**Remote firefighting robot with water cannon**

**Who and why**
- For fire brigades at refineries, tank farms and towns. It takes a water cannon on tracks where a crew can't safely go.
- The brigade's own mechanics look after it with hand tools.

**What it must do**
- Throw 75 L/s of water or premixed foam from a 10 bar supply, as straight jet or fog, at least 50 m as a jet.
- Aim 40° to each side and from level to 60° up, at 8°/s or faster.
- Advance on level ground against 3 kN of jet reaction while dragging two charged hoses (2.8 kN together).
- Drive at 4.5 km/h, turn on the spot, climb a 25° bank without hoses, and cross kerbs and rubble 100 mm high.
- Drop both charged hoses on command and retreat.
- Work three hours, then be ready again within 15 minutes.
- If power fails, stand still and keep its aim.

**Limits**
- Stowed: 3.2 m long, 1.6 m wide, 1.6 m high.
- Mass: 1,600 kg.

**Environment**
- Outdoors, in spray, mud and radiant heat.
- With the water supply lost and the front skin at 260 °C, control electronics stay below 70 °C.
- Waterway proof pressure: 24 bar.

**Must fit**
- Two 80 mm snap hose couplings with G3 threads.
- Cannon flange DN100 PN16: 220 mm outside, eight M16 on 180 mm.
- 24 V accessories and our existing radio console.

**Business**
- 60 a year. A premium product: reliability comes before price.
- We are a special-vehicle builder with machining, plate and sheet work, welding, painting and assembly. Suppliers cover castings, forgings, gears, mouldings, rubber, extrusions, heat treatment, hydraulics and electronics.

---

**What pushes and pulls on it**

I size everything at the mass limit, 1,600 kg or 15.7 kN. Advancing with the jet on and hoses behind takes 3 + 2.8 kN, plus 1.6 kN of rolling resistance at 10%: 7.4 kN. The 25° bank takes 6.63 + 1.42 = 8.05 kN. At 1.25 m/s the first case is 9.2 kW at the tracks, or about 15 kW at the prime mover after hydraulic losses.

Two long tracks would be the simple layout, but a rigid track balances on a kerb and then drops, possibly with the jet running. I choose four short track pods, each rocking ±15° on a pivot, with 1,250 mm between front and rear pivots. The price is torque. Each pod's load acts under its pivot, 0.625 m from the middle, so scrubbing round on the spot at a friction of 0.7 would take 0.7 × 15.7 × 0.625 = 6.9 kNm, or 3.0 kN from each of four tracks at 0.58 m. A track slips at 0.7 × 3.93 = 2.75 kN, so it turns with some slip. With 0.4 kN of rolling resistance and a 149 mm pitch radius, a sprocket needs up to 470 Nm. The bank needs only 300 Nm.

A 250 cm³ orbital motor gives 540 Nm at 16 MPa. I rate it at 400 Nm, with 500 Nm for short peaks, and put the sprocket straight on its shaft. Spin turns therefore use the peak rating.

Batteries for three hours at 15 kW are 45 kWh, roughly 300 kg of cells beside a fire, and they don't recharge in 15 minutes. A 25 kW diesel does the job, with one 20 cm³ variable pump for each side. At 2,600 rpm each pump gives 52 L/min, and two motors at 90 rpm take 45. A flow divider on each side keeps a lightly loaded pod from taking all the oil.

**Pods that land hard**

If a pod lands on its idler at 2 g, the ground pushes with 400 kg × 19.6 = 7.85 kN, 365 mm from the pivot. The rock stop is only 85 mm from it, so it sees 34 kN (31 kN at 1,450 kg). That is just inside the 35 kN of the polyurethane buffer, but 2 g is a guess: landings are to be measured, and harder ones need a bigger buffer. The 60 × 40 stop bar reaches 63 mm past its plate to the buffer's middle: 34,000 × 63 / 16,000 = 134 MPa. I tilt the bars by 15° so that they meet the buffers flat. Gussets and ties carry the load on into the double-walled chassis. The worst corner of a tie is near 290 MPa by estimate, against 355 for S355.

The 50 mm pivot pin is 42CrMo4, hardened, ground and chromed. Ground and stop loads bend it with 7.85 × 115 + 34 × 26 = 1.8 kNm at its 49 mm grinding groove, or about 155 MPa. The pod turns on two greased bronze bushes.

Peak torque pulls each track strand with 500 / 0.149 = 3.36 kN, so 6.7 kN reaches the idler. The recoil spring is caged at about 7 kN, to stay still under drive and give 16 mm when a stone jams the track. The 18 MPa reliefs would allow 8.2 kN, so they have to come down to 14.8 MPa, and the cage must be set by load. The pod plates are 12 mm S355. The idler forks aren't tied together, so either plate may have to take a side load alone.

**A jet that doesn't turn its own cannon**

If the jet passed 150 mm beside the slew axis, its reaction would put 450 Nm on that drive. I use two goosenecks instead, which bring the jet's line back through both the slew and the elevation axis. The drives then see mostly weight and seal friction. I allow 30 kg of barrel and water at 0.45 m, 130 Nm, against 200 Nm rated.

At 9°/s, 200 Nm is 31 W. With a worm at 45% and a gearhead at 80% the motor gives nearly 90 of its 100 W. The worm's lead angle is 4.8°, below the 5.7° friction angle at a friction of 0.1, so it should hold its aim without a brake, and a hexagon on its end takes a spanner.

Slew and elevation share one swivel design. Its housing has the end-stop grooves for both ranges, and the way round that the wheel is keyed decides which one is used. A crossed roller bearing carries the spindle. At 10 bar the water pushes on the 95 mm seal with 7.1 kN, and the jet adds 0.9 kNm: 3 + 2 × 0.9/0.12 + 0.44 × 7.1 = 21 kN, against 48.6 kN static.

The spindle sets the waterway's bore at 78 mm. Its wall is 11 mm in the 100 mm bearing, and 5 mm under the wheel's keys. At 75 L/s the water runs there at 15.7 m/s, with a velocity head of 1.2 bar. The waterway leaves 6.8 of the 10 bar at the nozzle, which give 37 m/s. A throat of 1,770 mm² would pass only 68 L/s, and need about 12 bar for 75. So the baffle stands on a 124.5 mm stem and opens 2,420 mm². It is 90 mm wide, which leaves 3,140 mm² between it and the sleeve; at 96 mm that gap would be 2,270 mm² and choke the throat. A sleeve sliding 30 mm over the fixed baffle changes jet to fog. The foam tube comes off for fog.

**Letting go of the hoses**

At 10 bar and full drag the coupling catches hold 13.9 kN, so at a friction of 0.2 the two release sleeves need 2.8 kN. One 4 kN actuator pulls both through a yoke on two 30 mm guide pins. The 20 mm stroke takes 7 s.

**Heat at the nose**

Behind the front sheet I put 10 mm of insulating felt; the apron below has none yet. At 0.025 W/mK and 180 K across it, 0.45 kW/m² passes. Two fan nozzles wet the nose while there is water.

**Making sixty a year**

At this number, dies for the steelwork don't pay. Chassis and pods are mostly laser-cut S355, welded. The hood is 2 mm DC01, folded at a 2 mm inside radius, with flanges held back at the corners. The water main and its header are welded stainless 304 with 4 mm walls: 24 bar puts 2.4 × 50 / 4 = 30 MPa in the main.

The goosenecks curve through 270°, which no drill can follow, so they are sand cast in A356 round a core, with 6 mm walls and machined flanges. The idlers are sand-cast ductile iron. Swivel housings are milled from 6061. Worm and wheel come from a gear cutter as a matched pair. Both control boxes use one polycarbonate moulding with 1° of draft; 120 a year is thin for a mould. Engine, pumps, motors, tracks, bearings and couplings are bought.

**Hoses, looms and the order of work**

Four hoses reach each travel motor through the channel between the chassis plates and pass freely over the pivot. A chafed hose can spray oil at 16 MPa beside a fire, so they wear nylon abrasion sleeves from motor to clamp, and half-round guards are welded to the edges of the ties, the rear deck lugs and the ends of the chassis sides. One free length of loom, 560 mm, crosses both cannon axes. The stop relay centres the pumps and lets the spring brakes close.

The chassis gets its pins and flow dividers first, then the water main, pods, deck, power pack, batteries, tanks and electrics. Hood frame, cooler and cannon follow, and the hood, its panels and the pod covers go on last. To tension a track, a mechanic takes off a pod cover on four screws and turns the rod through two windows. The idler moves 35 mm back or 15 mm out, and the spring keeps its preload. Once three plugs are pulled and the cable clips and both index sensors are unscrewed, the cannon lifts off after four M8 screws.

**Against the brief**

- Flow: not shown yet. Six quarter turns at 0.3 velocity heads cost 2.2 bar and the rest of the waterway about 1 bar. This is the price of the goosenecks and the 78 mm bore. The 6.8 bar left gives 37 m/s, and 2,420 mm² × 37 m/s × 0.85 = 76 L/s if contraction takes 15%, which is to be tested. With only 1% to spare, the losses need measuring too, and a shortfall needs a longer baffle stem. The slower jet may cost some throw.
- Throw and fog: to be tested.
- Aim: met, ±45°, 0 to 70°, 9°/s. The closest gap between cannon and nose is about 10 mm by estimate, to be checked on the first robot.
- Advance with jet and hoses: met on torque, 276 Nm a sprocket. At 1,450 kg the 5.8 kN of pull needs a grip of 5.8 / 14.2 = 0.41, to be tested on wet ground.
- Speed: met, 90 rpm × 0.936 m = 5.1 km/h.
- Bank: met on torque, 300 Nm against 400 rated; grip to be tested.
- Spin turn: open. 470 of 500 Nm rests on a guessed friction of 0.7; the torque is to be measured on dry concrete, and more would take larger motors.
- Kerbs and rubble: clearance met, the rest to be tested. Inboard of the tracks 121 mm is free under the motors, and outboard of them 121 mm under the pod covers. Covers reaching down to 82 mm could catch on 100 mm rubble; the higher edge lets in more mud. The pods don't roll sideways, so one high corner unloads others.
- Hose drop: force met; release under pressure to be tested. The actuator's driver runs hot if left on beyond a stroke, so the board's software has to switch it off by then.
- Endurance: met, about 25 usable litres at 7.4 L/h is 3.4 h at full power. Refuelling is to be timed.
- Power failure: the worms should hold the aim; creep under a shaking jet and brake holding are to be tested.
- Size: met, 2,847 mm long with the barrel level, 1,425 wide, and 1,433 high with it parked at 30°.
- Mass: my budget was 1,300 kg, but the tally is about 1,450. That is inside the limit; to be weighed.
- Heat: about 60 °C at the boxes by estimate, against 70, to be tested. That leaves out the bare apron, whose heat has to be added first, or kept out with felt.
- Proof pressure: to be tested at 24 bar.
- Interfaces: met, G3 inlets, the DN100 PN16 flange and 24 V; the console link is to be tested.
- Price: not costed.
- Reliability: lives of bearings, seals and tracks are still to be worked out.
- Spray and mud: glands are IP68 and box lids have gaskets; the whole robot is to be tested.
- Upkeep: tensioning a track and unbolting the cannon need only hand tools; other jobs are to be tried.
- Travel hoses: missed for now at the bend. At full rock it is to be worked out against the hose maker's smallest radius, and the hoses' path and length set to suit; the model below doesn't have that yet. Bend and rubbing, even with sleeves and edge guards, need a look on the first robot.

**To do next**

1. Work out the travel hoses' bend at full rock, and set their path and length to suit.
2. Hold the robot's release until then, for safety: a hose bent too tightly can burst beside a fire.

design.py (build123d, millimetres) builds the pieces and their assembly, and ends with product, the parts list, where each made piece names the folder of its shop programs. Its other words: bodies: what moves as one, the first standing still; joins: how the copies of a body hold; joints: a tree, each at 0 in the pose drawn; stops: copies that meet at the end of a range; couples: gears, screws, belts and cables; springs: their two ends; order: each copy with the way it comes from, and how far; show: about six seconds of the product at work; carries: the load of its use; yearly: how many are made in a year; spec: the ratings, loads, sizes and flows of such a product; drives: what moves each axis; tools: tool points with their payload; harnesses: wires and cables with their ends, holds and runs, cut to length. Part 1 of 7:

FILE: design.py
"""Four-track diesel-hydraulic firefighting robot with an electric water and foam monitor."""

import functools
import math
from collections import defaultdict

from build123d import *


X, Y, Z = Vector(1, 0, 0), Vector(0, 1, 0), Vector(0, 0, 1)
BOTH, HAND_NAMES = (-1, 1), {-1: "right", 1: "left"}
CUT = Mode.SUBTRACT


def polar(radius, angle):
    return radius * math.cos(math.radians(angle)), radius * math.sin(math.radians(angle))


def circle_of(diameter, count, start=0):
    return [polar(diameter / 2, start + 360 * k / count) for k in range(count)]


def corners_of(dx, dy):
    return [(i * dx, j * dy) for i in BOTH for j in BOTH]


# ---------------------------------------------------------------- sizes: standard parts

PITCH = {3: 0.5, 4: 0.7, 5: 0.8, 6: 1, 8: 1.25, 10: 1.5, 12: 1.75, 16: 2, 20: 2.5}
TAP_DRILL = {3: 2.5, 4: 3.3, 5: 4.2, 6: 5, 8: 6.8, 10: 8.5, 12: 10.2, 16: 14}
CLEAR = {3: 3.4, 4: 4.5, 5: 5.5, 6: 6.6, 8: 9, 10: 11, 12: 13.5, 16: 18, 20: 22}
POINT = 0.3  # height of a drill's point, in diameters
SCREW_NORMS = {"Hex bolt": "ISO4017", "Cap screw": "ISO4762", "Button screw": "ISO7380", "Painted screw": "ISO7380"}
NUT_NORMS = {"Nut": "ISO4032", "Thin nut": "ISO4035", "Stiff nut": "ISO7040"}
HEADS = {
    "ISO4017": {6: (10, 4), 8: (13, 5.3), 10: (16, 6.4), 12: (18, 7.5), 16: (24, 10), 20: (30, 12.5)},
    "ISO4762": {3: (5.5, 3), 4: (7, 4), 5: (8.5, 5), 6: (10, 6), 8: (13, 8), 10: (16, 10), 12: (18, 12), 16: (24, 16)},
    "ISO7380": {4: (7.6, 2.2), 6: (10.5, 3.3), 8: (14, 4.4)},
}
NUT_HEIGHT = {"Nut": {6: 5.2, 8: 6.8, 10: 8.4, 12: 10.8, 20: 18}, "Thin nut": {12: 6, 20: 10}, "Stiff nut": {8: 6.8, 10: 8.4}}
BEARINGS = {6205: (25, 33.6, 52, 15), 6204: (20, 28.6, 47, 14), "RB10016": (100, 118, 140, 16)}  # bore, inner ring, outside, width
N7, K5 = 0.02, 0.01  # what a bearing seat is under its size, and a journal over it
RIVET_NUT_D, RIVET_NUT_L, RIVET_NUT_NECK = 9, 13, 4  # as set
KEY_W, KEY_H, KEY_SEAT, KEYWAY = 12, 8, 5, 3.3  # DIN 6885
POST_D = 18
CORNER_GAP = 0.45  # what a flange stands back from a folded corner, in thicknesses

# ---------------------------------------------------------------- sizes: track pods
# In a pod, u runs from the pivot toward the sprocket, w up from the pivot, v outward from the track's middle.

PIVOT_X, PIVOT_Z, TRACK_Y = 625, 225, 580
ROCK = 15
TRACK_W, TRACK_T, TRACK_LINKS = 200, 34, 32
CORD, LUG_H, HORN_H, CORE_D = 8, 15, 22, 24  # the steel cords lie CORD outside the running face
SPROCKET, SPROCKET_R, SPROCKET_T, SPROCKET_TEETH, SPROCKET_TIP = (360, -35), 141, 20, 13, 156
IDLER, IDLER_R, IDLER_HALF, IDLER_DISH, IDLER_WAIST = (-358, -73), 118, 46, 6, 96
ROLLER_R, ROLLER_HALF, ROLLER_WAIST, ROLLER_PITCH = 58, 63, 54, 140
ROLLERS = [(190 - k * ROLLER_PITCH, TRACK_T + ROLLER_R - PIVOT_Z) for k in range(3)]
TREAD_V = 36  # wheels straddle the guide horns outside this
FLARE_D, FLARE = 78, 5  # the rollers' inner faces open toward the rim, for the horns and the recoil spring
AXLE_D, SPACER_D, WHEEL_BORE, WHEEL_BEARING_W, LIP_SEAL_W = 25, 32, 45, 15, 7
AXLE_FIT, WHEEL_SEAT = AXLE_D - 0.01, 52 - 0.015  # g6 and M6: only the turning outer rings are tight, which takes 12 of the bearings' 13 to 28 um
ROLLER_RACE, IDLER_RACE = (half - LIP_SEAL_W - 1 - WHEEL_BEARING_W for half in (ROLLER_HALF, IDLER_HALF))  # inner faces of the bearings
FRAME_V, OUTER_T, INNER_T = 66, 12, 12
FORK_U, FORK_LOW, FORK_HIGH, FORK_NOSE = -432, -153, -22, 30  # the fork's end stays 5 inside the rim of the idler drawn right back
GUARD_U, GUARD_L, GUARD_TONGUE, GUARD_H, GUARD_T = -340, 120, 32, 22, 3
PIN_D, BUSH_D, BUSH_L, BUSH_FLANGE, BOSS_D, BOSS_V = 50, 60, 50, 5, 80, (-110, 84)
END_PLAY, KEEPER_T, COLLAR_D, COLLAR_T, PIVOT_RING, GREASE_GROOVE = 0.4, 10, 58, 8, (68, 6), (4, 1)
STOP_U, STOP_W, STOP_H, STOP_V, STOP_BLOCK_H = 88, 60, 40, (-166, 82), 30
BUFFER_Y, BUFFER_L, BUFFER_H = 439, 50, 30
STOP_REACH, STOP_RISE = polar(STOP_U, ROCK)
STOP_BLOCK_X, STOP_BLOCK_Z = [x + dx for x, dx in corners_of(PIVOT_X, STOP_REACH)], PIVOT_Z + STOP_RISE + STOP_H / 2 + BUFFER_H
YOKE_T, YOKE_H, YOKE_BACK, THRUST_T, BULKHEAD_U, BULKHEAD_T, TENSIONER_L = 10, 60, 143, 20, 112, 15, 400
RETRACT, ROD_SPARE = 35, 20  # the idler goes back for a change of track, and out on the rod's spare thread as the track wears
SPANNER_WINDOWS = [(-220, -168, -118, -30, 20), (132, 172, -110, -8, 6)]  # to the rod's jam nut and its two cage nuts
YOKE_HALF, YOKE_NOSE, YOKE_R = FRAME_V - 1, 28, 12
SPRING_D, SPRING_WIRE, SPRING_COILS, SPRING_FITTED, SPRING_FREE, SEAT_T, RECOIL = 75, 15, 10, 220, 250, 6, 16
SPRING_WAY, SPRING_WAY_HALF, ROLLER_BORE, ROLLER_BORE_HALF = SPRING_D + 5, 24, 34, 32  # boss and rollers are necked where the spring passes
BOSS_NECK, ROLLER_NECK = (2 * abs(w - IDLER[1]) - SPRING_WAY for w in (0, ROLLERS[0][1]))
MOTOR_SPIGOT, MOTOR_SHAFT, MOTOR_L, MOTOR_FLANGE = 125, 40, 170, 18  # orbital motor face: 125 spigot, 4 x M12 on 160
MOTOR_BOLTS = circle_of(160, 4, 45)
HUB_V, HUB_D, HUB_FLANGE_D, HUB_FLANGE_T, HUB_KEY_L = (-64, 12), 70, 176, 14, 70
SPROCKET_PCD, CAP_D, CAP_T = 150, 96, 16
HOSE_PORTS = [(350, 288, 19), (380, 288, 19), (350, 316, 12), (380, 316, 12)]  # y, z, hose: A, B, drain, brake
COVER_RIM = [(260, 173), (-209, 148), (-280, 75), (-280, -73), (-245, -104), (183, -104), (310, 88), (310, 138)]
COVER_V, COVER_BEVEL, FENDER_V = 128, 18, -95
COVER_POSTS = [(-190, -12), (190, 10), (-65, -66), (105, -66)]
REFLECTOR, REFLECTOR_AT, REFLECTOR_TILT = (150, 50, 1), (38, 54), 3

# ---------------------------------------------------------------- sizes: chassis

PLATE, FLOOR_T, DECK_T = 10, 8, 8
BELLY_Z, TUB_TOP = 245, 405
FLOOR_Z, DECK_Z = BELLY_Z + FLOOR_T, TUB_TOP + DECK_T
TUB_REAR, SIDE_FRONT, TUB_FRONT = -775, 740, 785
SIDE_Y, RAIL_Y = 400, 290  # inner faces
SOCKET_Y = (RAIL_Y, TRACK_Y + BOSS_V[0] - BUSH_FLANGE)
SOCKET_L = SOCKET_Y[1] - SOCKET_Y[0]
PIN_L = TRACK_Y + BOSS_V[1] + BUSH_FLANGE + END_PLAY - RAIL_Y
CROSS_X = (-500, 500)
LUG_X, LUG_T = (-735, -145, 315), 15
LUG_Y = (RAIL_Y + PLATE + SIDE_Y) / 2
TIES = [(x, TUB_TOP - PLATE / 2) for x in STOP_BLOCK_X[1:]] + [(x, BELLY_Z + PLATE / 2) for x in STOP_BLOCK_X[::3]]  # where no deck lug or floor serves
DIVIDER_HALF, DIVIDER_W, DIVIDER_H, DIVIDER_SCREWS = 90, 92, 92, [(-65, 275), (65, 275)]
CLAMP_X, CLAMP_H, CLAMP_SCREW_Z = 230, 82, 302
ACCESS_X, ACCESS_Y, BELLY_COVER_T = 300, (70, 262), 4  # openings under the hose ends and the tank drains
BELLY_SCREWS = [(s * x, y) for s in BOTH for x, y in ((110, 50), (110, 276), (ACCESS_X + 18, 160), (ACCESS_X + 18, LUG_Y))]
WING = [(778, DECK_Z), (778, 452), (644, 578), (560, 578)]
WING_Y, WING_T, CHEEK_T = (230, 398), 4, 6
HEADLAMP_BOLTS = [(588, 526), (626, 542), (626, 442)]
PLATE_SIZE, PLATE_AT = (170, 112), (-35, 322)

# ---------------------------------------------------------------- sizes: waterway

MAIN_Z, MAIN_D, HEADER_D, STUB_D, PIPE_WALL = 334, 108, 133, 89, 4
HEADER_X, HEADER_HALF, INLET_Y, INLET_X = -675, 276, 215, -830
MAIN_SET, STUB_SET = 30, 42  # where the set-in pipes end, from the header's axis
G3, G3_PITCH, G3_L = 87.9, 2.309, 24  # G3 pipe thread of the 80 mm hose couplings
VALVE_L, COUPLING_L, COUPLING_D, GROOVE_AT, GROOVE_D = 92, 92, 100, 60, 112
RELEASE, RELEASE_T, FORK_PLAY, RELEASE_SCREWS = 20, 15, 0.5, corners_of(39, 28)  # the hose release
GUIDE_PINS, GUIDE_PIN_D, GUIDE_BUSH_L, GUIDE_FLANGE_T, GUIDE_SCREWS = [(-88, 0), (88, 0)], 30, 123, 14, corners_of(23, 23)
SHOULDER_D, SHOULDER_L = 16, 16
ELBOW_R, RISER_H = 102, 54
FOOT_X, FOOT_SCREWS = (-400, 400), [(24, -72), (24, 72)]
BOSS_HOLE, BOSS_OUT, BOSS_L, PORT_D, PORT_PITCH = 24, 8, 14, 16, 1.5  # M16 x 1.5 ports
PORT_Z = MAIN_Z + MAIN_D / 2 + BOSS_OUT
DRAIN_X, PRESSURE_X, COOLING_X = -580, 225, 290
FLANGE_D, FLANGE_BOLTS = 220, circle_of(180, 8, 22.5)  # DN100 PN16
PEDESTAL_T, PEDESTAL_HALF, PEDESTAL_FOOT = 8, 140, 205
PEDESTAL_SCREWS = [(x, s * 184) for x in (-95, 35) for s in BOTH]
PEDESTAL_Z = MAIN_Z + ELBOW_R + RISER_H + PEDESTAL_T

# ---------------------------------------------------------------- sizes: monitor
# In a swivel, z runs along the water from the housing's back; the worm lies along x.

MONITOR_X, ELEVATION, SLEW, ELEVATION_RANGE, STROKE = 730, 30, 45, (0, 70), 30
BASE_T, BORE = 35, 78
SWIVEL_H, HOUSING_H, HOUSING_D, CHAMBER_D, CHAMBER_Z, COVER_T = 102, 81, 212, 174, 27, 8
SEAL_D, SEAL_GROOVE, SEAL_W, SEAL_RING = 95, 89.4, 4.8, (89, 3.5)
LINER_D, LINER_L, LINER_FLANGE_D, LINER_FLANGE_T, WEEP_D, WEEP_Z = 103, 10, 116, 4, 4, 12.2
FACE_RING, FACE_GROOVE = (104, 3.5), (101.4, 111, 2.7)
RACE_Z, RACE_PROUD, RACE_SHOULDERS, PRESSER_D, PRESSER_T, PRESSER_SCREWS = 63, 0.2, (109.5, 129), 168, 8, circle_of(154, 12, 15)
WHEEL_Z, WHEEL_W, WHEEL_HUB_Z, WHEEL_HUB_D = 39, 22, 15, 116
WHEEL_KEY_W, WHEEL_KEY_H, WHEEL_KEY_L, WHEEL_KEY_SEAT, WHEEL_KEYWAY = 16, 10, 45, 6, 4.3  # DIN 6885, the largest that the spindle's wall takes
INDEX_ANGLE, LIMIT_ANGLE, LIMIT_R, LIMIT_PIN, LIMIT_GROOVE = 90, 75, 66, (10, 28), (10.4, 8)  # the end stops
LIMITS = {"slew": (0, (-SLEW, SLEW)), "elevation": (180, ELEVATION_RANGE)}  # which way round the wheel sits on its keys, and the travel
MODULE, TEETH, WORM_D, WORM_L, BACKLASH = 3, 54, 36, 50, 0.3
LEAD_ANGLE = math.degrees(math.asin(MODULE / WORM_D))
LEAD = math.pi * MODULE / math.cos(math.radians(LEAD_ANGLE))
WHEEL_D = TEETH * LEAD / math.pi
WORM_Y = round((WHEEL_D + WORM_D) / 2, 1)
BARREL_HALF, BARREL_TOP, WORM_SHOULDER, PLUG_L, PLUG_SCREW = 82, 133, 44, 24, 70
PLUG_SINK = 11, 3
KNOB_SHAFT, KNOB_SEAL_D, CAP_FLANGE, KNOB_FLATS, WORM_ENDS, TANG_W, TANG_SLOT, TANG_L = 12, 22, 3, 27, (-104, 70), 6, 6.2, 9
COVER_PCD, FOOT_ANGLES = 194, (35, 145, 235, 305)  # the foot bolts pass the worm and the base's own screws
COVER_SCREWS, FOOT_BOLTS, NECK_BOLTS = circle_of(COVER_PCD, 4, 45), [polar(COVER_PCD / 2, a) for a in FOOT_ANGLES], circle_of(156, 4, 45)
SENSOR_SCREWS, MAGNET_Z, SPINDLE_FLANGE_D, PILOT_D = [(-9, 122), (9, 122)], SWIVEL_H - 6, 176, 86
GEARMOTOR_D, GEARMOTOR_L = 100, 152
NECK_R, NECK_D, NECK_FLANGE_D, NECK_FLANGE_T = 80, 90, 180, 14
NECK_LEG = NECK_R - SWIVEL_H / 2
NECK_RISE = 3 * NECK_R + NECK_LEG
SLEW_Z = PEDESTAL_Z + BASE_T
ELEVATION_Z = SLEW_Z + SWIVEL_H + NECK_RISE
# Along the barrel, from the outlet flange:
NOZZLE_D, NOZZLE_L, NOZZLE_FLANGE, SPIDER_D, SPIDER_T = 110, 170, 16, 92, 20
SLEEVE_AT, SLEEVE_D, SLEEVE_L, SLEEVE_SPIGOT = 60, 168, 118, 36
GUIDE_AT, GUIDE_W, GUIDE_ROOT = (66, 155), 9.7, 107
TUBE_D, TUBE_T, TUBE_COLLAR, TUBE_L, TUBE_WAIST, TIP_L, TIP_D = 162, 2, 130, 340, 136, 170, 116
AIR_WINDOW, AIR_WINDOW_AT = (56, 56), 88  # degrees round, length
JET_TUBE_D, JET_TUBE_BORE = 116, NOZZLE_D + 1
ACTUATOR_N, ACTUATOR_D, EYE_AT, EYE_HALF, BRACKET_T = 114, 36, 145, 8, 6
BRACKET_SCREWS, ACTUATOR_SCREWS = [(-18, 72), (18, 72)], [(-25, 0), (25, 0)]

# ---------------------------------------------------------------- sizes: hood

SKIN, SEAM = 2, 3
HOOD_Y, RIDGE_Y = 430, 400
CHAMFER = HOOD_Y - RIDGE_Y
STRIP_Y, LID_Y = RIDGE_Y - 1.8, RIDGE_Y - 1.45  # the middle strips meet the chamfers corner to corner, for the weld
RUN_END, RUN_SLOPE, RUN_TOP = 55, 40, 30  # widths of the chamfers, seen from the side
TAIL_X, NOSE_X = -1045, 555
TAIL_Z, TAIL_KNEE, TAIL_ROOF, TAIL_SLOPE_X = 520, 1205, 1285, -970
ROOF_Z, LID_REAR, LID_KNEE, LID_SEAM, LID_SEAM_X = 1305, -855, -55, 1210, -160
NOSE_ROOF, NOSE_SLOPE_X, NOSE_KNEE = 1105, 405, 955
LID_FOOT = LID_KNEE + ROOF_Z - NOSE_ROOF
BELT_HIGH, BELT_LOW, BELT_X = 714, 579, -140  # where hood and skirt part
BELT_STEP = [(BELT_X, BELT_HIGH), (BELT_X + BELT_HIGH - BELT_LOW, BELT_LOW)]
SKIRT_STEP = [(x - 1, z - SEAM) for x, z in BELT_STEP]
UNDERCUT_X = -880
PANEL_RISE, PANEL_RUN, PANEL_TOP_RUN, PANEL_REAR, PANEL_FRONT = 30, 42, 20, -925, 332
DOOR_RIM = [(PANEL_REAR, BELT_HIGH), *BELT_STEP, (PANEL_FRONT, BELT_LOW), (PANEL_FRONT, 915), (181, 1066), (-40, 1066), (-168, 1194), (-880, 1194), (PANEL_REAR, 1149)]
PANEL_RIM = [(PANEL_REAR, BELT_HIGH - SEAM), (PANEL_REAR, 620), (-740, 435), (240, 435), (PANEL_FRONT + 8, BELT_LOW - SEAM), *SKIRT_STEP[::-1]]
DOORWAY = [(-860, 760), (-120, 760), (35, 605), (250, 605), (250, 920), (150, 1020), (-60, 1020), (-175, 1135), (-860, 1135)]
DOOR_HOOKS, TAB_DROP = [(-600, 1135), (60, 1020)], 32
PANEL_SCREWS, SKIRT_SCREW = [(-645, 528), (5, 528)], (-920, 564)
LOUVRE, LOUVRE_X, LOUVRE_Z, LOUVRE_PITCH, LOUVRES = (106, 18), 398, 610, 36, 10
SHORT_LOUVRES = [(340, 80), (295, 66)]  # middle and length of the two above the row, whose ends slant with the nose
GAUGE_X, GAUGE_SLOT, GAUGE_Z = 214, (338, 38), 757
GRIP, GRIP_AT = (104, 30), (-46, 1160)
HATCH, HATCH_AT, HATCH_LAP, LOCK_AT, HINGE_L = (266, 198), (-189, 930), 10, (-102, 930), 96
GRILLE_Y, GRILLE_Z, GRILLE_RISE, GRILLE_RUN = 368, (590, 1145), 40, 45
MESH, MESH_PITCH, MESH_COLUMNS, MESH_ROWS, MESH_Z = (34, 19), (46, 27), 12, 5, (775, 938)
TAIL_OPENING, PIPE_WAY, PLUG_WAY = (275, 765, 1132), 86, 30  # half width, sill, lintel
COOLANT_AT, COOLANT_WAY = (-912, 120), 80
GRILLE_SCREWS = [(s * 304, z) for s in BOTH for z in (655, 1080)]
EXHAUST_AT, REAR_CAMERA_AT, REAR_LAMP_AT = (235, 690), (0, 680), (-140, 680)
MARKER_Z, LAMP_PAD_T = {TAIL_X: 918, NOSE_X: 783}, 4
STOP_BUTTON_Z = 1080
LOOP_X, LOOP_Y, LOOP_SPAN, LOOP_H, LOOP_D, LOOP_R, LOOP_LEG, BACKING_T = -912, 345, 80, 55, 12, 28, 20, 4
SPRAY_X, SPRAY_Y, LID_MOUNT_Y = (-680, -125), 330, 200
CAMERA_AT, CAMERA_DIP, ANTENNA_Y = (-320, 1205), 10, 200  # y, z on the lid's slope
BAY_X, BAY_Z, BAY_LAP, BAY_SCREW_Y = 340, 765, 30, (-300, 300)  # the opening over boxes and fuses
TANK_WAY, TANK_COVER_SCREWS = (108, 130), [(226, s * y) for s in BOTH for y in (128, 384)]  # the openings over filter and sender
LINING_T, LINING_Y, LINING_PIN, NOSE_SPRAY = 10, 385, 8, (185, 545)
TONGUE_Y, TONGUE_Z, APRON_GLANDS, LAMP_GLAND = 200, 700, [(-160, 640), (110, 635)], (300, 448)
TUBE, TUBE_WALL, TUBE_R, CRUSH_D = 30, 3, 4.5, 14  # the hood frame
FRAME_Y = HOOD_Y - SKIN - TUBE / 2
SILL_X, SILL_Z, SILL_BOLTS = (-770, 490), DECK_Z + SKIN + TUBE / 2, (-690, -200, 420)
POST_X, POST_TOP, POST_SCREWS = (-755, -380), 1210, (737, 1155)
FRONT_POST_X, FRONT_POST_TOP, FRONT_POST_SCREWS = 274, 900, (630, 860)
COOLER_RAIL_X, BOW_Z = -965, FRONT_POST_TOP + TUBE / 2
DOOR_TABS = [(x, BELT_HIGH) for x in POST_X] + [(FRONT_POST_X, BELT_LOW)]

# ---------------------------------------------------------------- sizes: power pack and tanks

CRANK_Z, BLOCK_Y, FLYWHEEL_X, BELL_X, PUMP_X = 640, 130, -225, -200, -130
MOUNT_X, MOUNT_Y, MOUNT_H, FOOT_T, FOOT_BOLT_Z, FOOT_BOLT_DX = (-660, -350), 195, 50, 8, 595, 22
MOUNT_HOLES, MOUNT_BASE = [(-50, 0), (50, 0)], 4
BELL_BOLTS, FLYWHEEL_BOLTS = circle_of(333.4, 8, 22.5), circle_of(200, 6)  # SAE 5 housing, SAE 6.5 flywheel
PUMP_PILOT, PUMP_BOLTS = 101.6, circle_of(146, 2)  # SAE B
PUMP_SECTIONS, PUMP_BOTTOM, PUMP_TOP, CHARGE_X = (-50, 85), 570, 715, 175
VALVE_Z, VALVE_SCREWS, VALVE_PORT_Y, DIVIDER_PORT_Z = 515, corners_of(80, 25), 50, 322
VALVE_PORTS = [(-54, 19), (-18, 19), (18, 12), (54, 12)]  # x and hose: A, B, drain, brake
FAN_X, FAN_Z, FAN_D, FAN_SCREWS = -850, 940, 340, circle_of(50, 4)
COOLER_X, COOLER_Y, COOLER_Z, COOLER_LEG_Y = (-1025, -935), 300, (740, 1185), 335
COOLER_LEG_T, COOLER_SEAL_T, STAY_Y, STAY_T = 5, 25, 200, 4
SILENCER_X, SILENCER_D, MANIFOLD_X, MANIFOLD_Z, TAILPIPE_D = (-690, -400), 130, -450, 850, 45
EXHAUST_STAY_X, EXHAUST_STAY_T, EXHAUST_STAY_BOLTS, MESH_RING_D = -666, 6, [(-702, 645), (-726, 645)], 140
EXHAUST_FLANGE, LAGGING_T, LAGGING = (52, 30, 14), 12, (58, 378)  # half length, half width, thickness; from and to along the tailpipe
CLEANER_X, CLEANER_Y, CLEANER_Z, CLEANER_SCREWS = -400, -130, 1020, [(-88, 0), (88, 0)]
SHIELD_Y, SHIELD_Z, SHIELD_SCREWS = FRAME_Y - TUBE / 2, (590, 940), (620, 900)
TANK_X, TANK_Y, TANK_H, TANK_T, TANK_LEG, TANK_FLOOR = (-100, 250), 388, 540, 3, 60, 4
TANK_W = {-1: 250, 1: 170}  # up to the fillers, 40 L of oil on the right and 27 L of fuel on the left
TANK_Z = DECK_Z + TANK_FLOOR
TANK_TOP = TANK_Z + TANK_H + TANK_T
TANK_BOSS_D, TANK_PORT_Z, BREATHER_X, BREATHER_Y = 48, TANK_TOP + 3, -62, 345
GAUGE_PORTS, OUTLETS, SENDER_X, NECK_THREAD = (607, 907), {-1: (-55, 460), 1: (175, 455)}, 210, (36, 2)
FILTER_SOCKET, SENDER_SOCKET = Vector(0, 50, 15), Vector(0, -40, 15)
FILLER_Y, FILLER_Z, FILLER_RISE, FILLER_BEND, FILLER_L = 272, 850, 35, 51, 78  # each neck points out through the middle of a hatch
FILLER_D, FILLER_BORE, G2, G2_L = 60.3, 53, 59.6, 16  # DN50 pipe with a G2 thread
TANK_DRAIN_X, TANK_DRAIN_Y, WEIR_X, WEIR_H = 150, 245, 70, 270
CLEAN_OUT_AT, CLEAN_OUT_D, CLEAN_OUT_BORE, CLEAN_OUT_SCREWS = (WEIR_X, 780), 200, 140, circle_of(170, 8, 22.5)
CLEAN_RING_T, CLEAN_GASKET_T, CLEAN_GASKET_FITTED = 8, 2, 1.6
SUCTION_PORT, SUCTION_MOUTH, COCK_L = Vector(CHARGE_X, -92, 632), Vector(50, 0, 24), 44

# ---------------------------------------------------------------- sizes: electrics

BATTERY, TERMINAL_X, TERMINAL_Y, STRAP_X, STRAP_Y = (138, 229, 208), 45, 78, -15, 263
TRAY_PLANE = Plane((-440, -319, DECK_Z), Y, Z)  # on the engine's cool side: the batteries lift out behind the right side panel
TRAY_HALF, TRAY_WALL, STRAP_BOLTS = BATTERY[0] / 2 + 2 * SKIN, 130, [(STRAP_X, s * STRAP_Y) for s in BOTH]
STRAP_T, PAD_T, PAD_FITTED, MAIN_FUSE_SEAT = 5, 10, 7, Vector(0, 38, 24)
LUG_STACK = 4
SHELF_X, SHELF_Y, SHELF_Z, SHELF_T = (350, 538), 340, 700, 3
SHELF_SCREWS = [(x, s * 364) for x in (375, 475) for s in BOTH]
BOX_X, BOX_Y, BOX_HALF, BOX_H, BOX_WALL, DRAFT = 450, 205, (85, 105), 110, 3.5, 1
BOX_SCREWS, BOX_FEET, GASKET_T, BOX_LID_T = corners_of(60, 112), corners_of(64, 52), 3, 4
LID_SEAT = BOX_H + 2  # the lid is screwed down on the bosses, and squeezes its foam gasket by a third
SHELF_BOX_SCREWS = [(BOX_X + x, s * BOX_Y + y) for s in BOTH for x, y in BOX_FEET]
GLAND_Y, GLAND_Z, GLAND_L, PLUG_X = (-68, -34, 0, 34, 68), 84, 26, -26
BOX_SIDES = {"Monitor board": -1, "Vehicle board": 1}
BOARD, BOARD_T, BOARD_Z, BOARD_SCREWS = (136, 176), 1.6, 15, corners_of(62, 82) + [(62, 0)] + [(PLUG_X, y + 17) for y in GLAND_Y[:-1]]
FUSE_SCREWS, RADIO_SCREWS = [(BOX_X + s * 76, 0) for s in BOTH], (-82, 82)
SWITCH_PLATE, SWITCH_PLATE_T, ISOLATOR_AT = (-395, -210, 860, 1000), 3, (-270, 930)
ISOLATOR_SCREWS = [(ISOLATOR_AT[0] + s * 40, ISOLATOR_AT[1]) for s in BOTH]

# ---------------------------------------------------------------- materials and finishes

S235, S355, DC01, C45 = "mild steel S235", "structural steel S355", "steel DC01", "steel C45"
STAINLESS, ALU, BRONZE = "stainless steel 304", "aluminium 6061-T6", "phosphor bronze"
ORANGE, BLACK, GREY, RED = "#f4691a paint", "#232427 paint", "#45474a paint", "#c8182a paint"
YELLOW, WHITE, SILVER, ZINC = "#dcb23c paint", "#eeeeea paint", "#b4b5b2 paint", "zinc steel"
RUBBER, PLASTIC = "black rubber", "black plastic"

PIECES = {}


def made(name, material, finish, **more):
    """Lists a piece that the shop makes."""
    PIECES[name] = {"folder": name.lower().replace(" ", "_"), "material": material, "finish": finish, **more}
    return functools.cache


def bought(name, sold_as, material, finish, grams, **more):
    """Lists a unit that is bought."""
    PIECES[name] = {"bought": sold_as, "material": material, "finish": finish, "grams": grams, **more}
    return functools.cache


def thread(d, start, way, length, male=False, pitch=None):
    return {"male": male, "d": d, "pitch": pitch or PITCH[d], "from": list(start), "to": list(Vector(start) + way * length)}


# ---------------------------------------------------------------- sketches and features


def outline(points, plane=Plane.XY, corner=fillet):
    """A closed sketch; a third number rounds (or chamfers) that corner."""
    if sum(a[0] * b[1] - b[0] * a[1] for a, b in zip(points, [*points[1:], points[0]])) < 0:
        points = points[::-1]
    with BuildSketch(plane) as sketch:
        Polygon(*[p[:2] for p in points], align=None)
        for p in points:
            if len(p) > 2 and p[2]:
                corner(sketch.vertices().sort_by_distance((*p[:2], 0))[0], p[2])
    return sketch.sketch


def oblong(x0, x1, y0, y1, r=0):
    return [(x0, y0, r), (x1, y0, r), (x1, y1, r), (x0, y1, r)]


def prism(points, z0, z1, plane=Plane.XY, mode=Mode.ADD):
    extrude(outline(points, plane.offset(z0)), z1 - z0, dir=plane.z_dir, mode=mode)


def block(x0, x1, y0, y1, z0, z1, r=0, mode=Mode.ADD):
    prism(oblong(x0, x1, y0, y1, r), z0, z1, mode=mode)


def rounds(d, spots, z0, z1, plane=Plane.XY, mode=Mode.ADD):
    with BuildSketch(plane.offset(z0)) as sketch:
        with Locations(*spots):
            Circle(d / 2)
    extrude(sketch.sketch, z1 - z0, dir=plane.z_dir, mode=mode)


def holes(d, spots, z0, z1, plane=Plane.XY):
    rounds(d, spots, z0, z1, plane, CUT)


def windows(width, height, r, spots, z0, z1, plane=Plane.XY, angle=0):
    with BuildSketch(plane.offset(z0)) as sketch:
        with Locations(*spots):
            if 2 * r < min(width, height):
                RectangleRounded(width, height, r, rotation=angle)
            else:
                SlotOverall(width, height, rotation=angle)
    extrude(sketch.sketch, z1 - z0, dir=plane.z_dir, mode=CUT)


def hexagon(flats, z0, z1, spots=((0, 0),), plane=Plane.XY, mode=Mode.ADD):
    with BuildSketch(plane.offset(z0)) as sketch:
        with Locations(*spots):
            RegularPolygon(flats / 2, 6, major_radius=False)
    extrude(sketch.sketch, z1 - z0, dir=plane.z_dir, mode=mode)


def turned(points, plane=Plane.XY, mode=Mode.ADD, corner=chamfer):
    """Revolves (diameter, z, chamfer) points about the plane's normal."""
    section = Plane(plane.origin, plane.x_dir, -plane.y_dir)
    revolve(outline([(p[0] / 2, *p[1:]) for p in points], section, corner), Axis(plane.origin, plane.z_dir), mode=mode)


def sleeve(outer, inner, z0, z1, edge=0):
    turned([(inner, z0, edge * bool(inner)), (outer, z0, edge), (outer, z1, edge), (inner, z1, edge * bool(inner))])


def tapped(d, mouths, way, depth):
    """Blind tapped holes: the thread, then the tap drill's run-out and point."""
    core, floor = TAP_DRILL[d], depth + 2 * PITCH[d]
    for mouth in mouths:
        turned([(0, 0), (d, 0), (d, depth), (core, depth), (core, floor), (0, floor + POINT * core)], Plane(mouth, z_dir=way), CUT)


def sides_of(points):
    """Start, direction and outward normal of each side of an outline."""
    spots = [Vector(*p[:2]) for p in points]
    pairs = list(zip(spots, [*spots[1:], spots[0]]))
    hand = math.copysign(1, sum(a.cross(b).Z for a, b in pairs))
    return [(a, (b - a).normalized(), (b - a).normalized().cross(Z) * hand) for a, b in pairs]


def grown(points, by):
    """The outline with each side moved outward by its own amount."""
    sides, result = sides_of(points), []
    for k, (start, along, out) in enumerate(sides):
        before = sides[k - 1][2]
        spot = start + out * by[k] + along * ((by[k - 1] - by[k] * out.dot(before)) / along.dot(before))
        result.append((spot.X, spot.Y))
    return result


def flanged(points, flanges, t, plane=Plane.XY):
    """Sheet whose outer face lies in the plane, with edge flanges folded back at a radius of t.
    flanges: {side: (run, drop)} of the flange's far edge; without drop it only mitres its neighbours."""
    sides = sides_of(points)
    count = len(sides)
    runs, drops = zip(*(flanges.get(k, (0, 0)) for k in range(count)))
    angles = [math.atan2(drop, run) if drop else 0 for run, drop in zip(runs, drops)]
    flat = grown(points, [-2 * t * math.tan(a / 2) for a in angles])
    rim = grown(points, runs)
    prism(flat, -t, 0, plane)
    for k, (start, along, out) in enumerate(sides):
        if not drops[k]:
            continue
        near, far = [], []
        for corner, other, way in ((k, k - 1, 1), ((k + 1) % count, (k + 1) % count, -1)):
            root, tip = ((Vector(*line[corner]) - start).dot(along) for line in (flat, rim))
            gap = CORNER_GAP * t * bool(drops[other])
            if drops[other] and not runs[k]:
                tip = root
            elif way * along.dot(sides[other][2]) > 0:
                gap, tip = t, root + (tip - root) / math.cos(angles[k]) ** (not drops[other])
                if drops[other] and abs(along.Y) < 0.01:  # cut back to clear the die of its neighbour
                    tip = root + way * math.hypot(runs[k], drops[k])
            near.append(root + way * gap)
            far.append(tip + way * gap)
        axis = start - out * (2 * t * math.tan(angles[k] / 2)) - Z * 2 * t
        normal = Z * math.cos(angles[k]) + out * math.sin(angles[k])
        edge = start + out * runs[k] - Z * drops[k]
        bend = [axis + along * s + Z * h for s, h in ((near[0], t), (near[1], t), (near[1], 2 * t), (near[0], 2 * t))]
        leaf = [axis + normal * 2 * t + along * s for s in near] + [edge + along * s for s in far[::-1]]
        bend, leaf = (Face(Wire.make_polygon([plane.from_local_coords(p) for p in shape])) for shape in (bend, leaf))
        about, inward = (plane.from_local_coords(v) - plane.origin for v in (Z.cross(out), -normal))
        revolve(bend, Axis(plane.from_local_coords(axis), about), math.degrees(angles[k]))
        extrude(leaf, t, dir=inward)


def folded(line, t, z0, z1, plane=Plane.XY, radius=None):
    """A strip folded along a line of points; its thickness lies to the left of the line."""
    radius, spots = radius or t, [Vector(*p) for p in line]
    ways = [(b - a).normalized() for a, b in zip(spots, spots[1:])]
    face, back = [], []
    for spot, before, after in zip(spots, [ways[0], *ways], [*ways, ways[-1]]):
        turn = round(before.cross(after).Z, 6)
        other = spot + Z.cross(before + after) * (t / (1 + before.dot(after)))
        face.append((spot.X, spot.Y, (radius + t * (turn > 0)) * bool(turn)))
        back.append((other.X, other.Y, (radius + t * (turn < 0)) * bool(turn)))
    prism(face + back[::-1], z0, z1, plane)


def handed(points, hand):
    return [(hand * p[0], *p[1:]) for p in points]


CENTRE = [(0, 0)]
SIDE = Plane.XZ  # sketches of (x, z); the normal points to the right-hand side, -y
END = Plane.YZ  # sketches of (y, z); the normal points forward

# ---------------------------------------------------------------- standard parts


@functools.cache
def make_screw(kind, d, length):
    across, high = HEADS[SCREW_NORMS[kind]][d]
    with BuildPart() as screw:
        turned([(0, -length), (d, -length, min(0.6, 0.12 * d)), (d, 0), (0, 0)])
        if SCREW_NORMS[kind] == "ISO4017":
            hexagon(across, 0, high)
        elif SCREW_NORMS[kind] == "ISO7380":
            turned([(0, 0), (across, 0), (across, 0.2 * high), (0.8 * across, 0.6 * high), (0.45 * across, high), (0, high)])
            hexagon(0.6 * d, 0.4 * high, high, mode=CUT)
        else:
            turned([(0, 0), (across, 0), (across, high, 0.1 * d), (0, high)])
            hexagon(0.8 * d, 0.45 * high, high, mode=CUT)
    return screw.part


@functools.cache
def make_nut(kind, d):
    with BuildPart() as nut:
        hexagon(HEADS["ISO4017"][d][0], 0, NUT_HEIGHT[kind][d])
        if kind == "Stiff nut":
            rounds(1.5 * d, CENTRE, NUT_HEIGHT[kind][d], NUT_HEIGHT[kind][d] + 0.3 * d)
        holes(d, CENTRE, 0, 2 * d)
    return nut.part


@bought("Rivet nut", "knurled rivet nut M6 with small head, grip 0.5 to 3", "steel", ZINC, 4, threads=[thread(6, (0, 0, -RIVET_NUT_NECK), -Z, RIVET_NUT_L - RIVET_NUT_NECK)])
def make_rivet_nut():
    with BuildPart() as nut:
        turned([(7.5, 0), (RIVET_NUT_D, 0), (RIVET_NUT_D, -RIVET_NUT_L, 0.5), (6, -RIVET_NUT_L), (6, -RIVET_NUT_NECK), (7.5, -RIVET_NUT_NECK)])
    return nut.part


@functools.cache
def make_bearing_ring(number, ring):
    bore, split, outside, width = BEARINGS[number]
    with BuildPart() as part:
        sleeve(*((split, bore) if ring == "inner" else (outside, split + 0.2)), 0, width)
    return part.part


def o_ring(bore, cord):
    with BuildPart() as ring:
        Torus((bore + cord) / 2, cord / 2)
    return ring.part


def parallel_key(width, height, length):
    """DIN 6885 A, standing along z on the floor of its seat."""
    with BuildPart() as key:
        with BuildSketch(END):
            SlotOverall(length, width, rotation=90)
        extrude(amount=height)
    return key.part


def lip_seal(shaft, bore):
    """DIN 3760 AS; its lips close 0.4 under the shaft's size."""
    with BuildPart() as seal:
        turned([(shaft + 3, 0), (bore, 0, 0.5), (bore, LIP_SEAL_W), (shaft - 0.4, LIP_SEAL_W), (shaft + 3, 4), (shaft - 0.4, 1.5)])
    return seal.part


def nipple_head(z):
    turned([(0, z), (6, z), (6, z + 4), (4, z + 7), (6.5, z + 9), (4, z + 12), (0, z + 12)])
    hexagon(7, z, z + 3)


@bought("Grease nipple", "grease nipple DIN 71412 A M6", "steel", ZINC, 4, threads=[thread(6, (0, 0, 0), -Z, 5, True)])
def make_grease_nipple():
    with BuildPart() as nipple:
        rounds(6, CENTRE, -5, 0)
        nipple_head(0)
    return nipple.part


@bought("Grease bolt", "lubricating bolt M16 x 35, drilled through, with nipple DIN 71412 A", "steel", ZINC, 85, threads=[thread(16, (0, 0, 0), -Z, 35, True)])
def make_grease_bolt():
    high = HEADS["ISO4017"][16][1]
    shank = make_screw("Hex bolt", 16, 35)
    with BuildPart() as bolt:
        add(shank)
        holes(4, CENTRE, -35, high)
        nipple_head(high)
    return bolt.part


def screw_post(length):
    """A weld-on post, tapped M8 at its free end."""
    with BuildPart() as post:
        sleeve(POST_D, 0, 0, length, 0.5)
        tapped(8, [(0, 0, length)], -Z, 18)
    return post.part


# ---------------------------------------------------------------- track pods

TRACK_WHEELS = [(Vector(*SPROCKET), SPROCKET_R), (Vector(*IDLER), IDLER_R), (Vector(*ROLLERS[0]), ROLLER_R)]


def track_wraps():
    """For each wheel: centre, radius, and the angles at which the track meets and leaves it."""
    leaves = []
    for (a, ra), (b, rb) in zip(TRACK_WHEELS, [*TRACK_WHEELS[1:], TRACK_WHEELS[0]]):
        leaves.append(math.degrees(math.atan2((b - a).Y, (b - a).X) - math.acos((ra - rb) / (b - a).length)) % 360)
    return [(c, r, meet, leave) for (c, r), meet, leave in zip(TRACK_WHEELS, [leaves[-1] - 360, *leaves], leaves)]


def track_band(inner, outer):
    """The sketch of a band round the wheels, measured out from the running face."""
    wraps = track_wraps()
    with BuildSketch() as band:
        for out, mode in ((outer, Mode.ADD), (inner, CUT)):
            with BuildLine():
                arcs = [[c + Vector(*polar(r + out, a)) for a in (meet, (meet + leave) / 2, leave)] for c, r, meet, leave in wraps]
                for k, arc in enumerate(arcs):
                    Line(arcs[k - 1][2], arc[0])
                    ThreePointArc(*arc)
            make_face(mode=mode)
    return band.sketch


def track_links(phase):
    """A place on the running face at each link, with x pointing outward; phase 0 is at a sprocket tooth."""
    wraps, stretches = track_wraps(), []
    for (c, r, meet, leave), (after, r_after, *_) in zip(wraps, [*wraps[1:], wraps[0]]):
        stretches.append((math.radians(leave - meet) * (r + CORD), c, r, meet, True))
        stretches.append((math.sqrt((after - c).length ** 2 - (r - r_after) ** 2), c, r, leave, False))
    whole, places = sum(s[0] for s in stretches), []
    for k in range(TRACK_LINKS):
        s = (math.radians(-wraps[0][2]) * (SPROCKET_R + CORD) + (k + phase) * whole / TRACK_LINKS) % whole
        for length, c, r, angle, curved in stretches:
            if 0 <= s < length:
                places.append(Pos(c) * Rot(0, 0, angle + curved * math.degrees(s / (r + CORD))) * Pos(r, 0 if curved else s))
            s -= length
    return places


def on_links(phase, points, z0, z1, mode=Mode.ADD):
    shape = outline(points)
    with BuildSketch(Plane.XY.offset(z0)) as sketch:
        with Locations(*track_links(phase)):
            add(shape)
    extrude(sketch.sketch, z1 - z0, dir=Z, mode=mode)


@bought("Track", "rubber track 200 x 72 x 32 with steel cords and forged cores", "rubber NR", "#38363a rubber", 21000)
def make_track():
    carcass, half = TRACK_T - LUG_H, TRACK_W / 2
    lug = [(carcass - 4, -27), (TRACK_T + 3, -21), (TRACK_T + 3, 21), (carcass - 4, 27)]
    horn = [(3, -17), (3, 17), (-HORN_H, 8), (-HORN_H, -8)]
    with BuildPart() as track:
        extrude(track_band(0, carcass), half, both=True)
        for s in BOTH:
            extrude(Pos(0, 0, s * half) * track_band(carcass - 1, TRACK_T - 3), 8, dir=-s * Z)
            on_links(0, lug, s * 48, s * (half - 4))
            on_links(0.5, horn, s * 17, s * 31)
        on_links(0.5, lug, -40, 40)
        extrude(track_band(TRACK_T, 2 * TRACK_T), half, both=True, mode=CUT)
        on_links(0, oblong(-6, TRACK_T + 2, -22, 22), -14, 14, CUT)
        with BuildSketch():
            with Locations(*track_links(0.5)):
                Circle(CORE_D / 2)
        extrude(amount=18, both=True)
    return track.part


def pod_plate(t, drive_end):
    """A side of the pod frame with its idler slot and its holes for boss, stop bars and roller bolts."""
    fork = [(FORK_U + 11, FORK_HIGH, 10), (FORK_U, IDLER[1] + FORK_NOSE, 10), (FORK_U, IDLER[1] - FORK_NOSE, 10), (FORK_U + 29, FORK_LOW, 10)]
    prism([(-260, FORK_LOW), (-230, -165), *drive_end, (60, 56, 60), (-60, 52, 60), (-160, 34, 30), (-270, FORK_HIGH, 30), *fork], -t / 2, t / 2)
    windows(2 * (IDLER[0] + RETRACT - FORK_U) + AXLE_D, AXLE_D + 0.5, AXLE_D, [(FORK_U, IDLER[1])], -t, t)
    holes(BOSS_D + 0.4, CENTRE, -t, t)
    for s in BOTH:
        prism(oblong(-STOP_W / 2 - 0.3, STOP_W / 2 + 0.3, -STOP_H / 2 - 0.3, STOP_H / 2 + 0.3, 0.8), -t, t, Plane(Pos(s * STOP_U, 0) * Rot(0, 0, -s * ROCK)), CUT)
    holes(CLEAR[12], ROLLERS, -t, t)


@made("Pod outer plate", S355, GREY)
def make_pod_outer_plate():
    with BuildPart() as plate:
        pod_plate(OUTER_T, [(302, -165, 10), (260, -20, 40), (190, 50, 30)])
        for window in SPANNER_WINDOWS:
            prism(oblong(*window), -OUTER_T, OUTER_T, mode=CUT)
    return plate.part

@made("Pod inner plate", S355, GREY)
def make_pod_inner_plate():
    u, w = SPROCKET
    with BuildPart() as plate:
        pod_plate(INNER_T, [(250, -165, 40), (u + 102, w - 100, 80), (u + 102, w + 102, 80)])
        holes(MOTOR_SPIGOT + 0.2, [SPROCKET], -INNER_T, INNER_T)
        holes(12, [(u + a, w + b) for a, b in MOTOR_BOLTS], -INNER_T, INNER_T)
    return plate.part


def spring_way(d, neck):
    """The corners of the groove that the recoil spring passes through."""
    return [(d, -SPRING_WAY_HALF), (neck, -SPRING_WAY_HALF), (neck, SPRING_WAY_HALF), (d, SPRING_WAY_HALF)]


@made("Pod boss", S355, GREY)
def make_pod_boss():
    low, high = BOSS_V
    with BuildPart() as boss:
        turned([(BUSH_D, low, 1), (BOSS_D, low, 1), *spring_way(BOSS_D, BOSS_NECK), (BOSS_D, high, 1), (BUSH_D, high, 1)])
    return boss.part


def bush_blank():
    bore, flange = PIN_D + 0.08, PIVOT_RING[0]  # pressing closes the bore to H8
    turned([(bore, -BUSH_L, 0.5), (BUSH_D + 0.06, -BUSH_L, 1), (BUSH_D + 0.06, 0), (flange, 0), (flange, BUSH_FLANGE, 0.5), (bore, BUSH_FLANGE, 1)])


@made("Pivot bush", BRONZE, "bronze")
def make_pivot_bush():
    """Grease comes from the room between the two bushes, and runs along the groove to the flange and its seal."""
    width, depth = GREASE_GROOVE
    with BuildPart() as bush:
        bush_blank()
        block(0, PIN_D / 2 + depth, -width / 2, width / 2, -BUSH_L, BUSH_FLANGE, mode=CUT)
    return bush.part


@bought("Pivot seal", "ORING 68x6", "rubber NBR", RUBBER, 8)
def make_pivot_seal():
    return o_ring(*PIVOT_RING)


@made("Stop bar", S355, GREY)
def make_stop_bar():
    """Set at the angle of the rock, so that it meets its buffer flat: 34 kN in a 2 g bump are 11 MPa there, and 134 MPa in the bar."""
    with BuildPart() as bar:
        block(-STOP_W / 2, STOP_W / 2, -STOP_H / 2, STOP_H / 2, *STOP_V)
    return bar.part


@made("Spring bulkhead", S355, GREY)
def make_spring_bulkhead():
    with BuildPart() as plate:
        block(-FRAME_V, FRAME_V, -YOKE_H / 2, YOKE_H / 2, 0, BULKHEAD_T)
        holes(CLEAR[20], CENTRE, 0, BULKHEAD_T)
    return plate.part


@made("Fork guard", S235, GREY)
def make_fork_guard():
    root, tip = GUARD_L / 2, GUARD_L / 2 + GUARD_TONGUE
    tongue = [(FORK_LOW + 17, root), (IDLER[1] - FORK_NOSE, tip, 5), (FORK_HIGH - 40, tip, 5), (FORK_HIGH - 34, root)]
    with BuildPart() as guard:
        folded([(0, FORK_LOW + 8), (GUARD_H, FORK_LOW + 8), (GUARD_H, FORK_HIGH - 28), (2.2, FORK_HIGH - 8)], GUARD_T, -root, root)
        prism(tongue + [(w, -u, *r) for w, u, *r in tongue[::-1]], GUARD_H - GUARD_T, GUARD_H, END)
    return guard.part


@made("Cover post", S235, GREY)
def make_cover_post():
    return screw_post(COVER_V - SKIN - FRAME_V - OUTER_T)


def bearing_bore(half, race, middle=()):
    """The bore of a wheel, from +z to -z: at each end a seat for a 6205 and its seal, packed with grease for life.
    The shoulders stand 0.1 back from the outer rings, so that nothing is clamped through the balls."""
    floor = race - 0.1
    return [(WHEEL_SEAT, half, 0.5), (WHEEL_SEAT, floor), (WHEEL_BORE, floor), *middle, (WHEEL_BORE, -floor), (WHEEL_SEAT, -floor), (WHEEL_SEAT, -half, 0.5)]


@made("Roller", C45, "blackened steel")
def make_roller():
    d = 2 * ROLLER_R
    waist = [(FLARE_D, -TREAD_V), (ROLLER_WAIST, -TREAD_V), *spring_way(ROLLER_WAIST, ROLLER_NECK), (ROLLER_WAIST, TREAD_V), (FLARE_D, TREAD_V)]
    middle = [(WHEEL_BORE, ROLLER_BORE_HALF), (ROLLER_BORE, ROLLER_BORE_HALF), (ROLLER_BORE, -ROLLER_BORE_HALF), (WHEEL_BORE, -ROLLER_BORE_HALF)]
    with BuildPart() as roller:
        turned([(d, -ROLLER_HALF, 2), (d, -TREAD_V - FLARE), *waist, (d, TREAD_V + FLARE), (d, ROLLER_HALF, 2), *bearing_bore(ROLLER_HALF, ROLLER_RACE, middle)])
    return roller.part


@made("Roller axle", C45, ZINC)
def make_roller_axle():
    """Shorter than its stack of spacers, inner rings and tube, which the bolts clamp between the pod's plates."""
    with BuildPart() as axle:
        sleeve(AXLE_FIT, 0, 0.5 - FRAME_V, FRAME_V - 0.5, 1)
        for s in BOTH:
            tapped(12, [(0, 0, s * (FRAME_V - 0.5))], -s * Z, 26)
    return axle.part


def axle_sleeve(bore, start, end, edge):
    with BuildPart() as spacer:
        turned([(bore, start, 0.3), (SPACER_D, start, edge), (SPACER_D, end, edge), (bore, end, 0.3)])
    return spacer.part


@made("Wheel spacer", STAINLESS, "stainless steel")
def make_wheel_spacer():
    """Tight on the axle; the seal's lips run on it."""
    return axle_sleeve(AXLE_FIT - 0.03, ROLLER_RACE + WHEEL_BEARING_W, FRAME_V, 0.8)


@made("Idler spacer", STAINLESS, "stainless steel")
def make_idler_spacer():
    return axle_sleeve(AXLE_FIT - 0.03, IDLER_RACE + WHEEL_BEARING_W, YOKE_HALF - YOKE_T, 0.8)


@made("Roller tube", S235, "steel")
def make_roller_tube():
    """Carries the forces of pressing and clamping from one inner ring to the other."""
    return axle_sleeve(AXLE_D + 0.3, -ROLLER_RACE, ROLLER_RACE, 0.3)


@made("Idler tube", S235, "steel")
def make_idler_tube():
    return axle_sleeve(AXLE_D + 0.3, -IDLER_RACE, IDLER_RACE, 0.3)


@bought("Wheel seal", "shaft seal DIN 3760 AS 32 x 52 x 7", "rubber NBR", RUBBER, 16)
def make_wheel_seal():
    return lip_seal(SPACER_D, BEARINGS[6205][2])


@made("Idler", "ductile iron", "#77787a paint")
def make_idler():
    d, rim = 2 * IDLER_R, IDLER_HALF + IDLER_DISH
    half = [(IDLER_WAIST, TREAD_V, 3), (d, TREAD_V), (d, rim, 2), (d - 20, rim), (d - 36, IDLER_HALF)]
    with BuildPart() as idler:
        turned([(p[0], -p[1], *p[2:]) for p in half[::-1]] + half + bearing_bore(IDLER_HALF, IDLER_RACE))
    return idler.part


@made("Idler axle", C45, ZINC)
def make_idler_axle():
    reach = FRAME_V + GUARD_H - GUARD_T - 1
    with BuildPart() as axle:
        sleeve(AXLE_FIT, 0, -reach - INNER_T, reach + OUTER_T, 1)
    return axle.part


@made("Idler yoke", S355, GREY)
def make_idler_yoke():
    with BuildPart() as yoke:
        folded([(-YOKE_NOSE, -YOKE_HALF), (YOKE_BACK, -YOKE_HALF), (YOKE_BACK, YOKE_HALF), (-YOKE_NOSE, YOKE_HALF)], YOKE_T, -YOKE_H / 2, YOKE_H / 2, radius=YOKE_R)
        holes(AXLE_D + 0.25, CENTRE, -YOKE_HALF, YOKE_HALF, SIDE)
        holes(CLEAR[20], CENTRE, 0, YOKE_BACK, END)
    return yoke.part


@made("Thrust plate", S355, GREY)
def make_thrust_plate():
    """Takes the tensioner's rod, and spreads its force to the yoke's legs."""
    half = YOKE_HALF - YOKE_R - YOKE_T
    with BuildPart() as plate:
        block(-half, half, -25, 25, 0, THRUST_T)
        holes(20, CENTRE, 0, THRUST_T)
    return plate.part


PIECES["Tension rod"] = {"bought": f"ROD M20x{TENSIONER_L}", "finish": ZINC}


@functools.cache
def make_tension_rod():
    with BuildPart() as rod:
        sleeve(20, 0, -TENSIONER_L, 0, 0.6)
    return rod.part


@made("Spring seat", S235, ZINC)
def make_spring_seat():
    """The noses of a spring's two seats meet at the end of the recoil."""
    pilot, nose = SPRING_D - 2 * SPRING_WIRE - 1, (SPRING_FITTED - RECOIL) / 2
    with BuildPart() as seat:
        turned([(20.5, -SEAT_T, 0.5), (SPRING_D, -SEAT_T, 0.5), (SPRING_D, 0), (pilot, 0), (pilot, nose, 1), (20.5, nose, 0.5)])
    return seat.part


@made("Recoil spring", "spring steel", "blackened steel")
def make_recoil_spring():
    """Caged above the track's pull at peak torque; ends closed and ground."""
    with BuildPart() as spring:
        sleeve(SPRING_D, SPRING_D - 2 * SPRING_WIRE, 0, SPRING_FITTED)
    return spring.part


TRAVEL_MOTOR = "orbital hydraulic motor 250 cm3, 540 Nm at 16 MPa, with spring-applied disc brake"
MOTOR_V = -FRAME_V - INNER_T
SHAFT_END = HUB_V[1] - 1
HUB_KEY_V = (HUB_V[0] + SHAFT_END) / 2


@bought("Travel motor", TRAVEL_MOTOR, "cast iron", "#a8842a paint", 19000)
def make_travel_motor():
    """Flange, brake housing, displacement and valve sections; the port block stands toward +x."""
    back = MOTOR_V - MOTOR_L
    stack = [(186, 0), (186, MOTOR_FLANGE), (138, MOTOR_FLANGE), (138, 78), (128, 82), (128, 112), (134, 114), (134, MOTOR_L - 4), (126, MOTOR_L)]
    with BuildPart() as motor:
        turned([(0, MOTOR_V - 40), (50.2, MOTOR_V - 40), (50.2, -FRAME_V), (MOTOR_SPIGOT, -FRAME_V, 1), (MOTOR_SPIGOT, MOTOR_V), *[(d, MOTOR_V - z) for d, z in stack], (0, back)])
        prism(oblong(-35, 35, back + 2, back + 64, 5), 50, 140, END)
        windows(46, 6, 3, [(112, 13 * k) for k in range(-2, 3)], back + 2, back + 5)
        hexagon(13, back - 5, back, circle_of(100, 7))
        holes(CLEAR[12], MOTOR_BOLTS, MOTOR_V - MOTOR_FLANGE, MOTOR_V)
    return motor.part


@bought("Travel motor shaft", TRAVEL_MOTOR, "steel", "steel", 1650, threads=[thread(10, (0, 0, SHAFT_END), -Z, 24)])
def make_travel_motor_shaft():
    with BuildPart() as shaft:
        turned([(0, MOTOR_V - 39.9), (50, MOTOR_V - 39.9), (50, HUB_V[0]), (MOTOR_SHAFT - 0.02, HUB_V[0]), (MOTOR_SHAFT - 0.02, SHAFT_END, 1), (0, SHAFT_END)])
        windows(HUB_KEY_L, KEY_W, KEY_W, [(0, HUB_KEY_V)], MOTOR_SHAFT / 2 - KEY_SEAT, MOTOR_SHAFT, END, 90)
        tapped(10, [(0, 0, SHAFT_END)], -Z, 24)
    return shaft.part


@bought("Hub key", "parallel key DIN 6885 A 12 x 8 x 70", "steel", "steel", 50)
def make_hub_key():
    return parallel_key(KEY_W, KEY_H, HUB_KEY_L)


@made("Sprocket hub", C45, "blackened steel")
def make_sprocket_hub():
    face = -SPROCKET_T / 2
    back = face - HUB_FLANGE_T
    with BuildPart() as hub:
        turned([(MOTOR_SHAFT, HUB_V[0], 1), (HUB_D, HUB_V[0], 1), (HUB_D, back), (HUB_FLANGE_D, back, 1), (HUB_FLANGE_D, face, 1), (HUB_D - 0.3, face), (HUB_D - 0.3, HUB_V[1], 1), (MOTOR_SHAFT, HUB_V[1], 0.5)])
        block(0, MOTOR_SHAFT / 2 + KEYWAY, -KEY_W / 2, KEY_W / 2, *HUB_V, mode=CUT)
        holes(10, circle_of(SPROCKET_PCD, 6, 30), back, face)
    return hub.part


@made("Sprocket", C45, "#77726c paint")
def make_sprocket():
    root = SPROCKET_R - CORE_D / 2
    gullet = outline([(root, -8.5, 13), (SPROCKET_TIP + 4, -27), (SPROCKET_TIP + 4, 27), (root, 8.5, 13)])
    with BuildPart() as sprocket:
        with BuildSketch():
            Circle(SPROCKET_TIP)
            with PolarLocations(0, SPROCKET_TEETH, 180 / SPROCKET_TEETH):
                add(gullet, mode=CUT)
        extrude(amount=SPROCKET_T / 2, both=True)
        holes(HUB_D, CENTRE, -SPROCKET_T, SPROCKET_T)
        holes(CLEAR[10], circle_of(SPROCKET_PCD, 6), -SPROCKET_T, SPROCKET_T)
    return sprocket.part


@made("Hub cap", S235, YELLOW)
def make_hub_cap():
    with BuildPart() as cap:
        turned([(CLEAR[10], 0), (CAP_D, 0, 0.5), (CAP_D, CAP_T, 4), (18, CAP_T, 0.5), (18, CAP_T - 10), (CLEAR[10], CAP_T - 10)])
    return cap.part


@made("Keeper plate", S355, ZINC)
def make_keeper_plate():
    with BuildPart() as keeper:
        sleeve(BOSS_D, CLEAR[16], 0, KEEPER_T)
    return keeper.part


def pod_cover(hand):
    rim = handed(COVER_RIM, hand)
    with BuildPart() as cover:
        flanged(grown(rim, [-COVER_BEVEL] * len(rim)), {k: (COVER_BEVEL, COVER_BEVEL) for k in range(len(rim))}, SKIN)
        holes(CLEAR[8], handed(COVER_POSTS, hand), -SKIN, 0)
    return cover.part


@made("Pod cover A", DC01, ORANGE)
def make_pod_cover_a():
    return pod_cover(1)


@made("Pod cover B", DC01, ORANGE)
def make_pod_cover_b():
    return pod_cover(-1)


@made("Pod fender", DC01, ORANGE)
def make_pod_fender():
    (high, _, _), (low, down, _) = sides_of(COVER_RIM)[:2]
    up = sides_of(COVER_RIM)[-1][1]
    with BuildPart() as fender:
        half = (COVER_V - COVER_BEVEL - 1.5 - FENDER_V) / 2
        folded([high - up * 48, high, low, low + down * 42], SKIN, -half, half)
    return fender.part


def reflector():
    with BuildPart() as strip:
        Box(*REFLECTOR, align=(Align.CENTER, Align.CENTER, Align.MIN))
    return strip.part


@bought("Red reflector", "self-adhesive reflector 150 x 50, red", "acrylic", "#d81e28 plastic", 9)
def make_red_reflector():
    return reflector()


@bought("White reflector", "self-adhesive reflector 150 x 50, white", "acrylic", "#f4f2ec plastic", 9)
def make_white_reflector():
    return reflector()
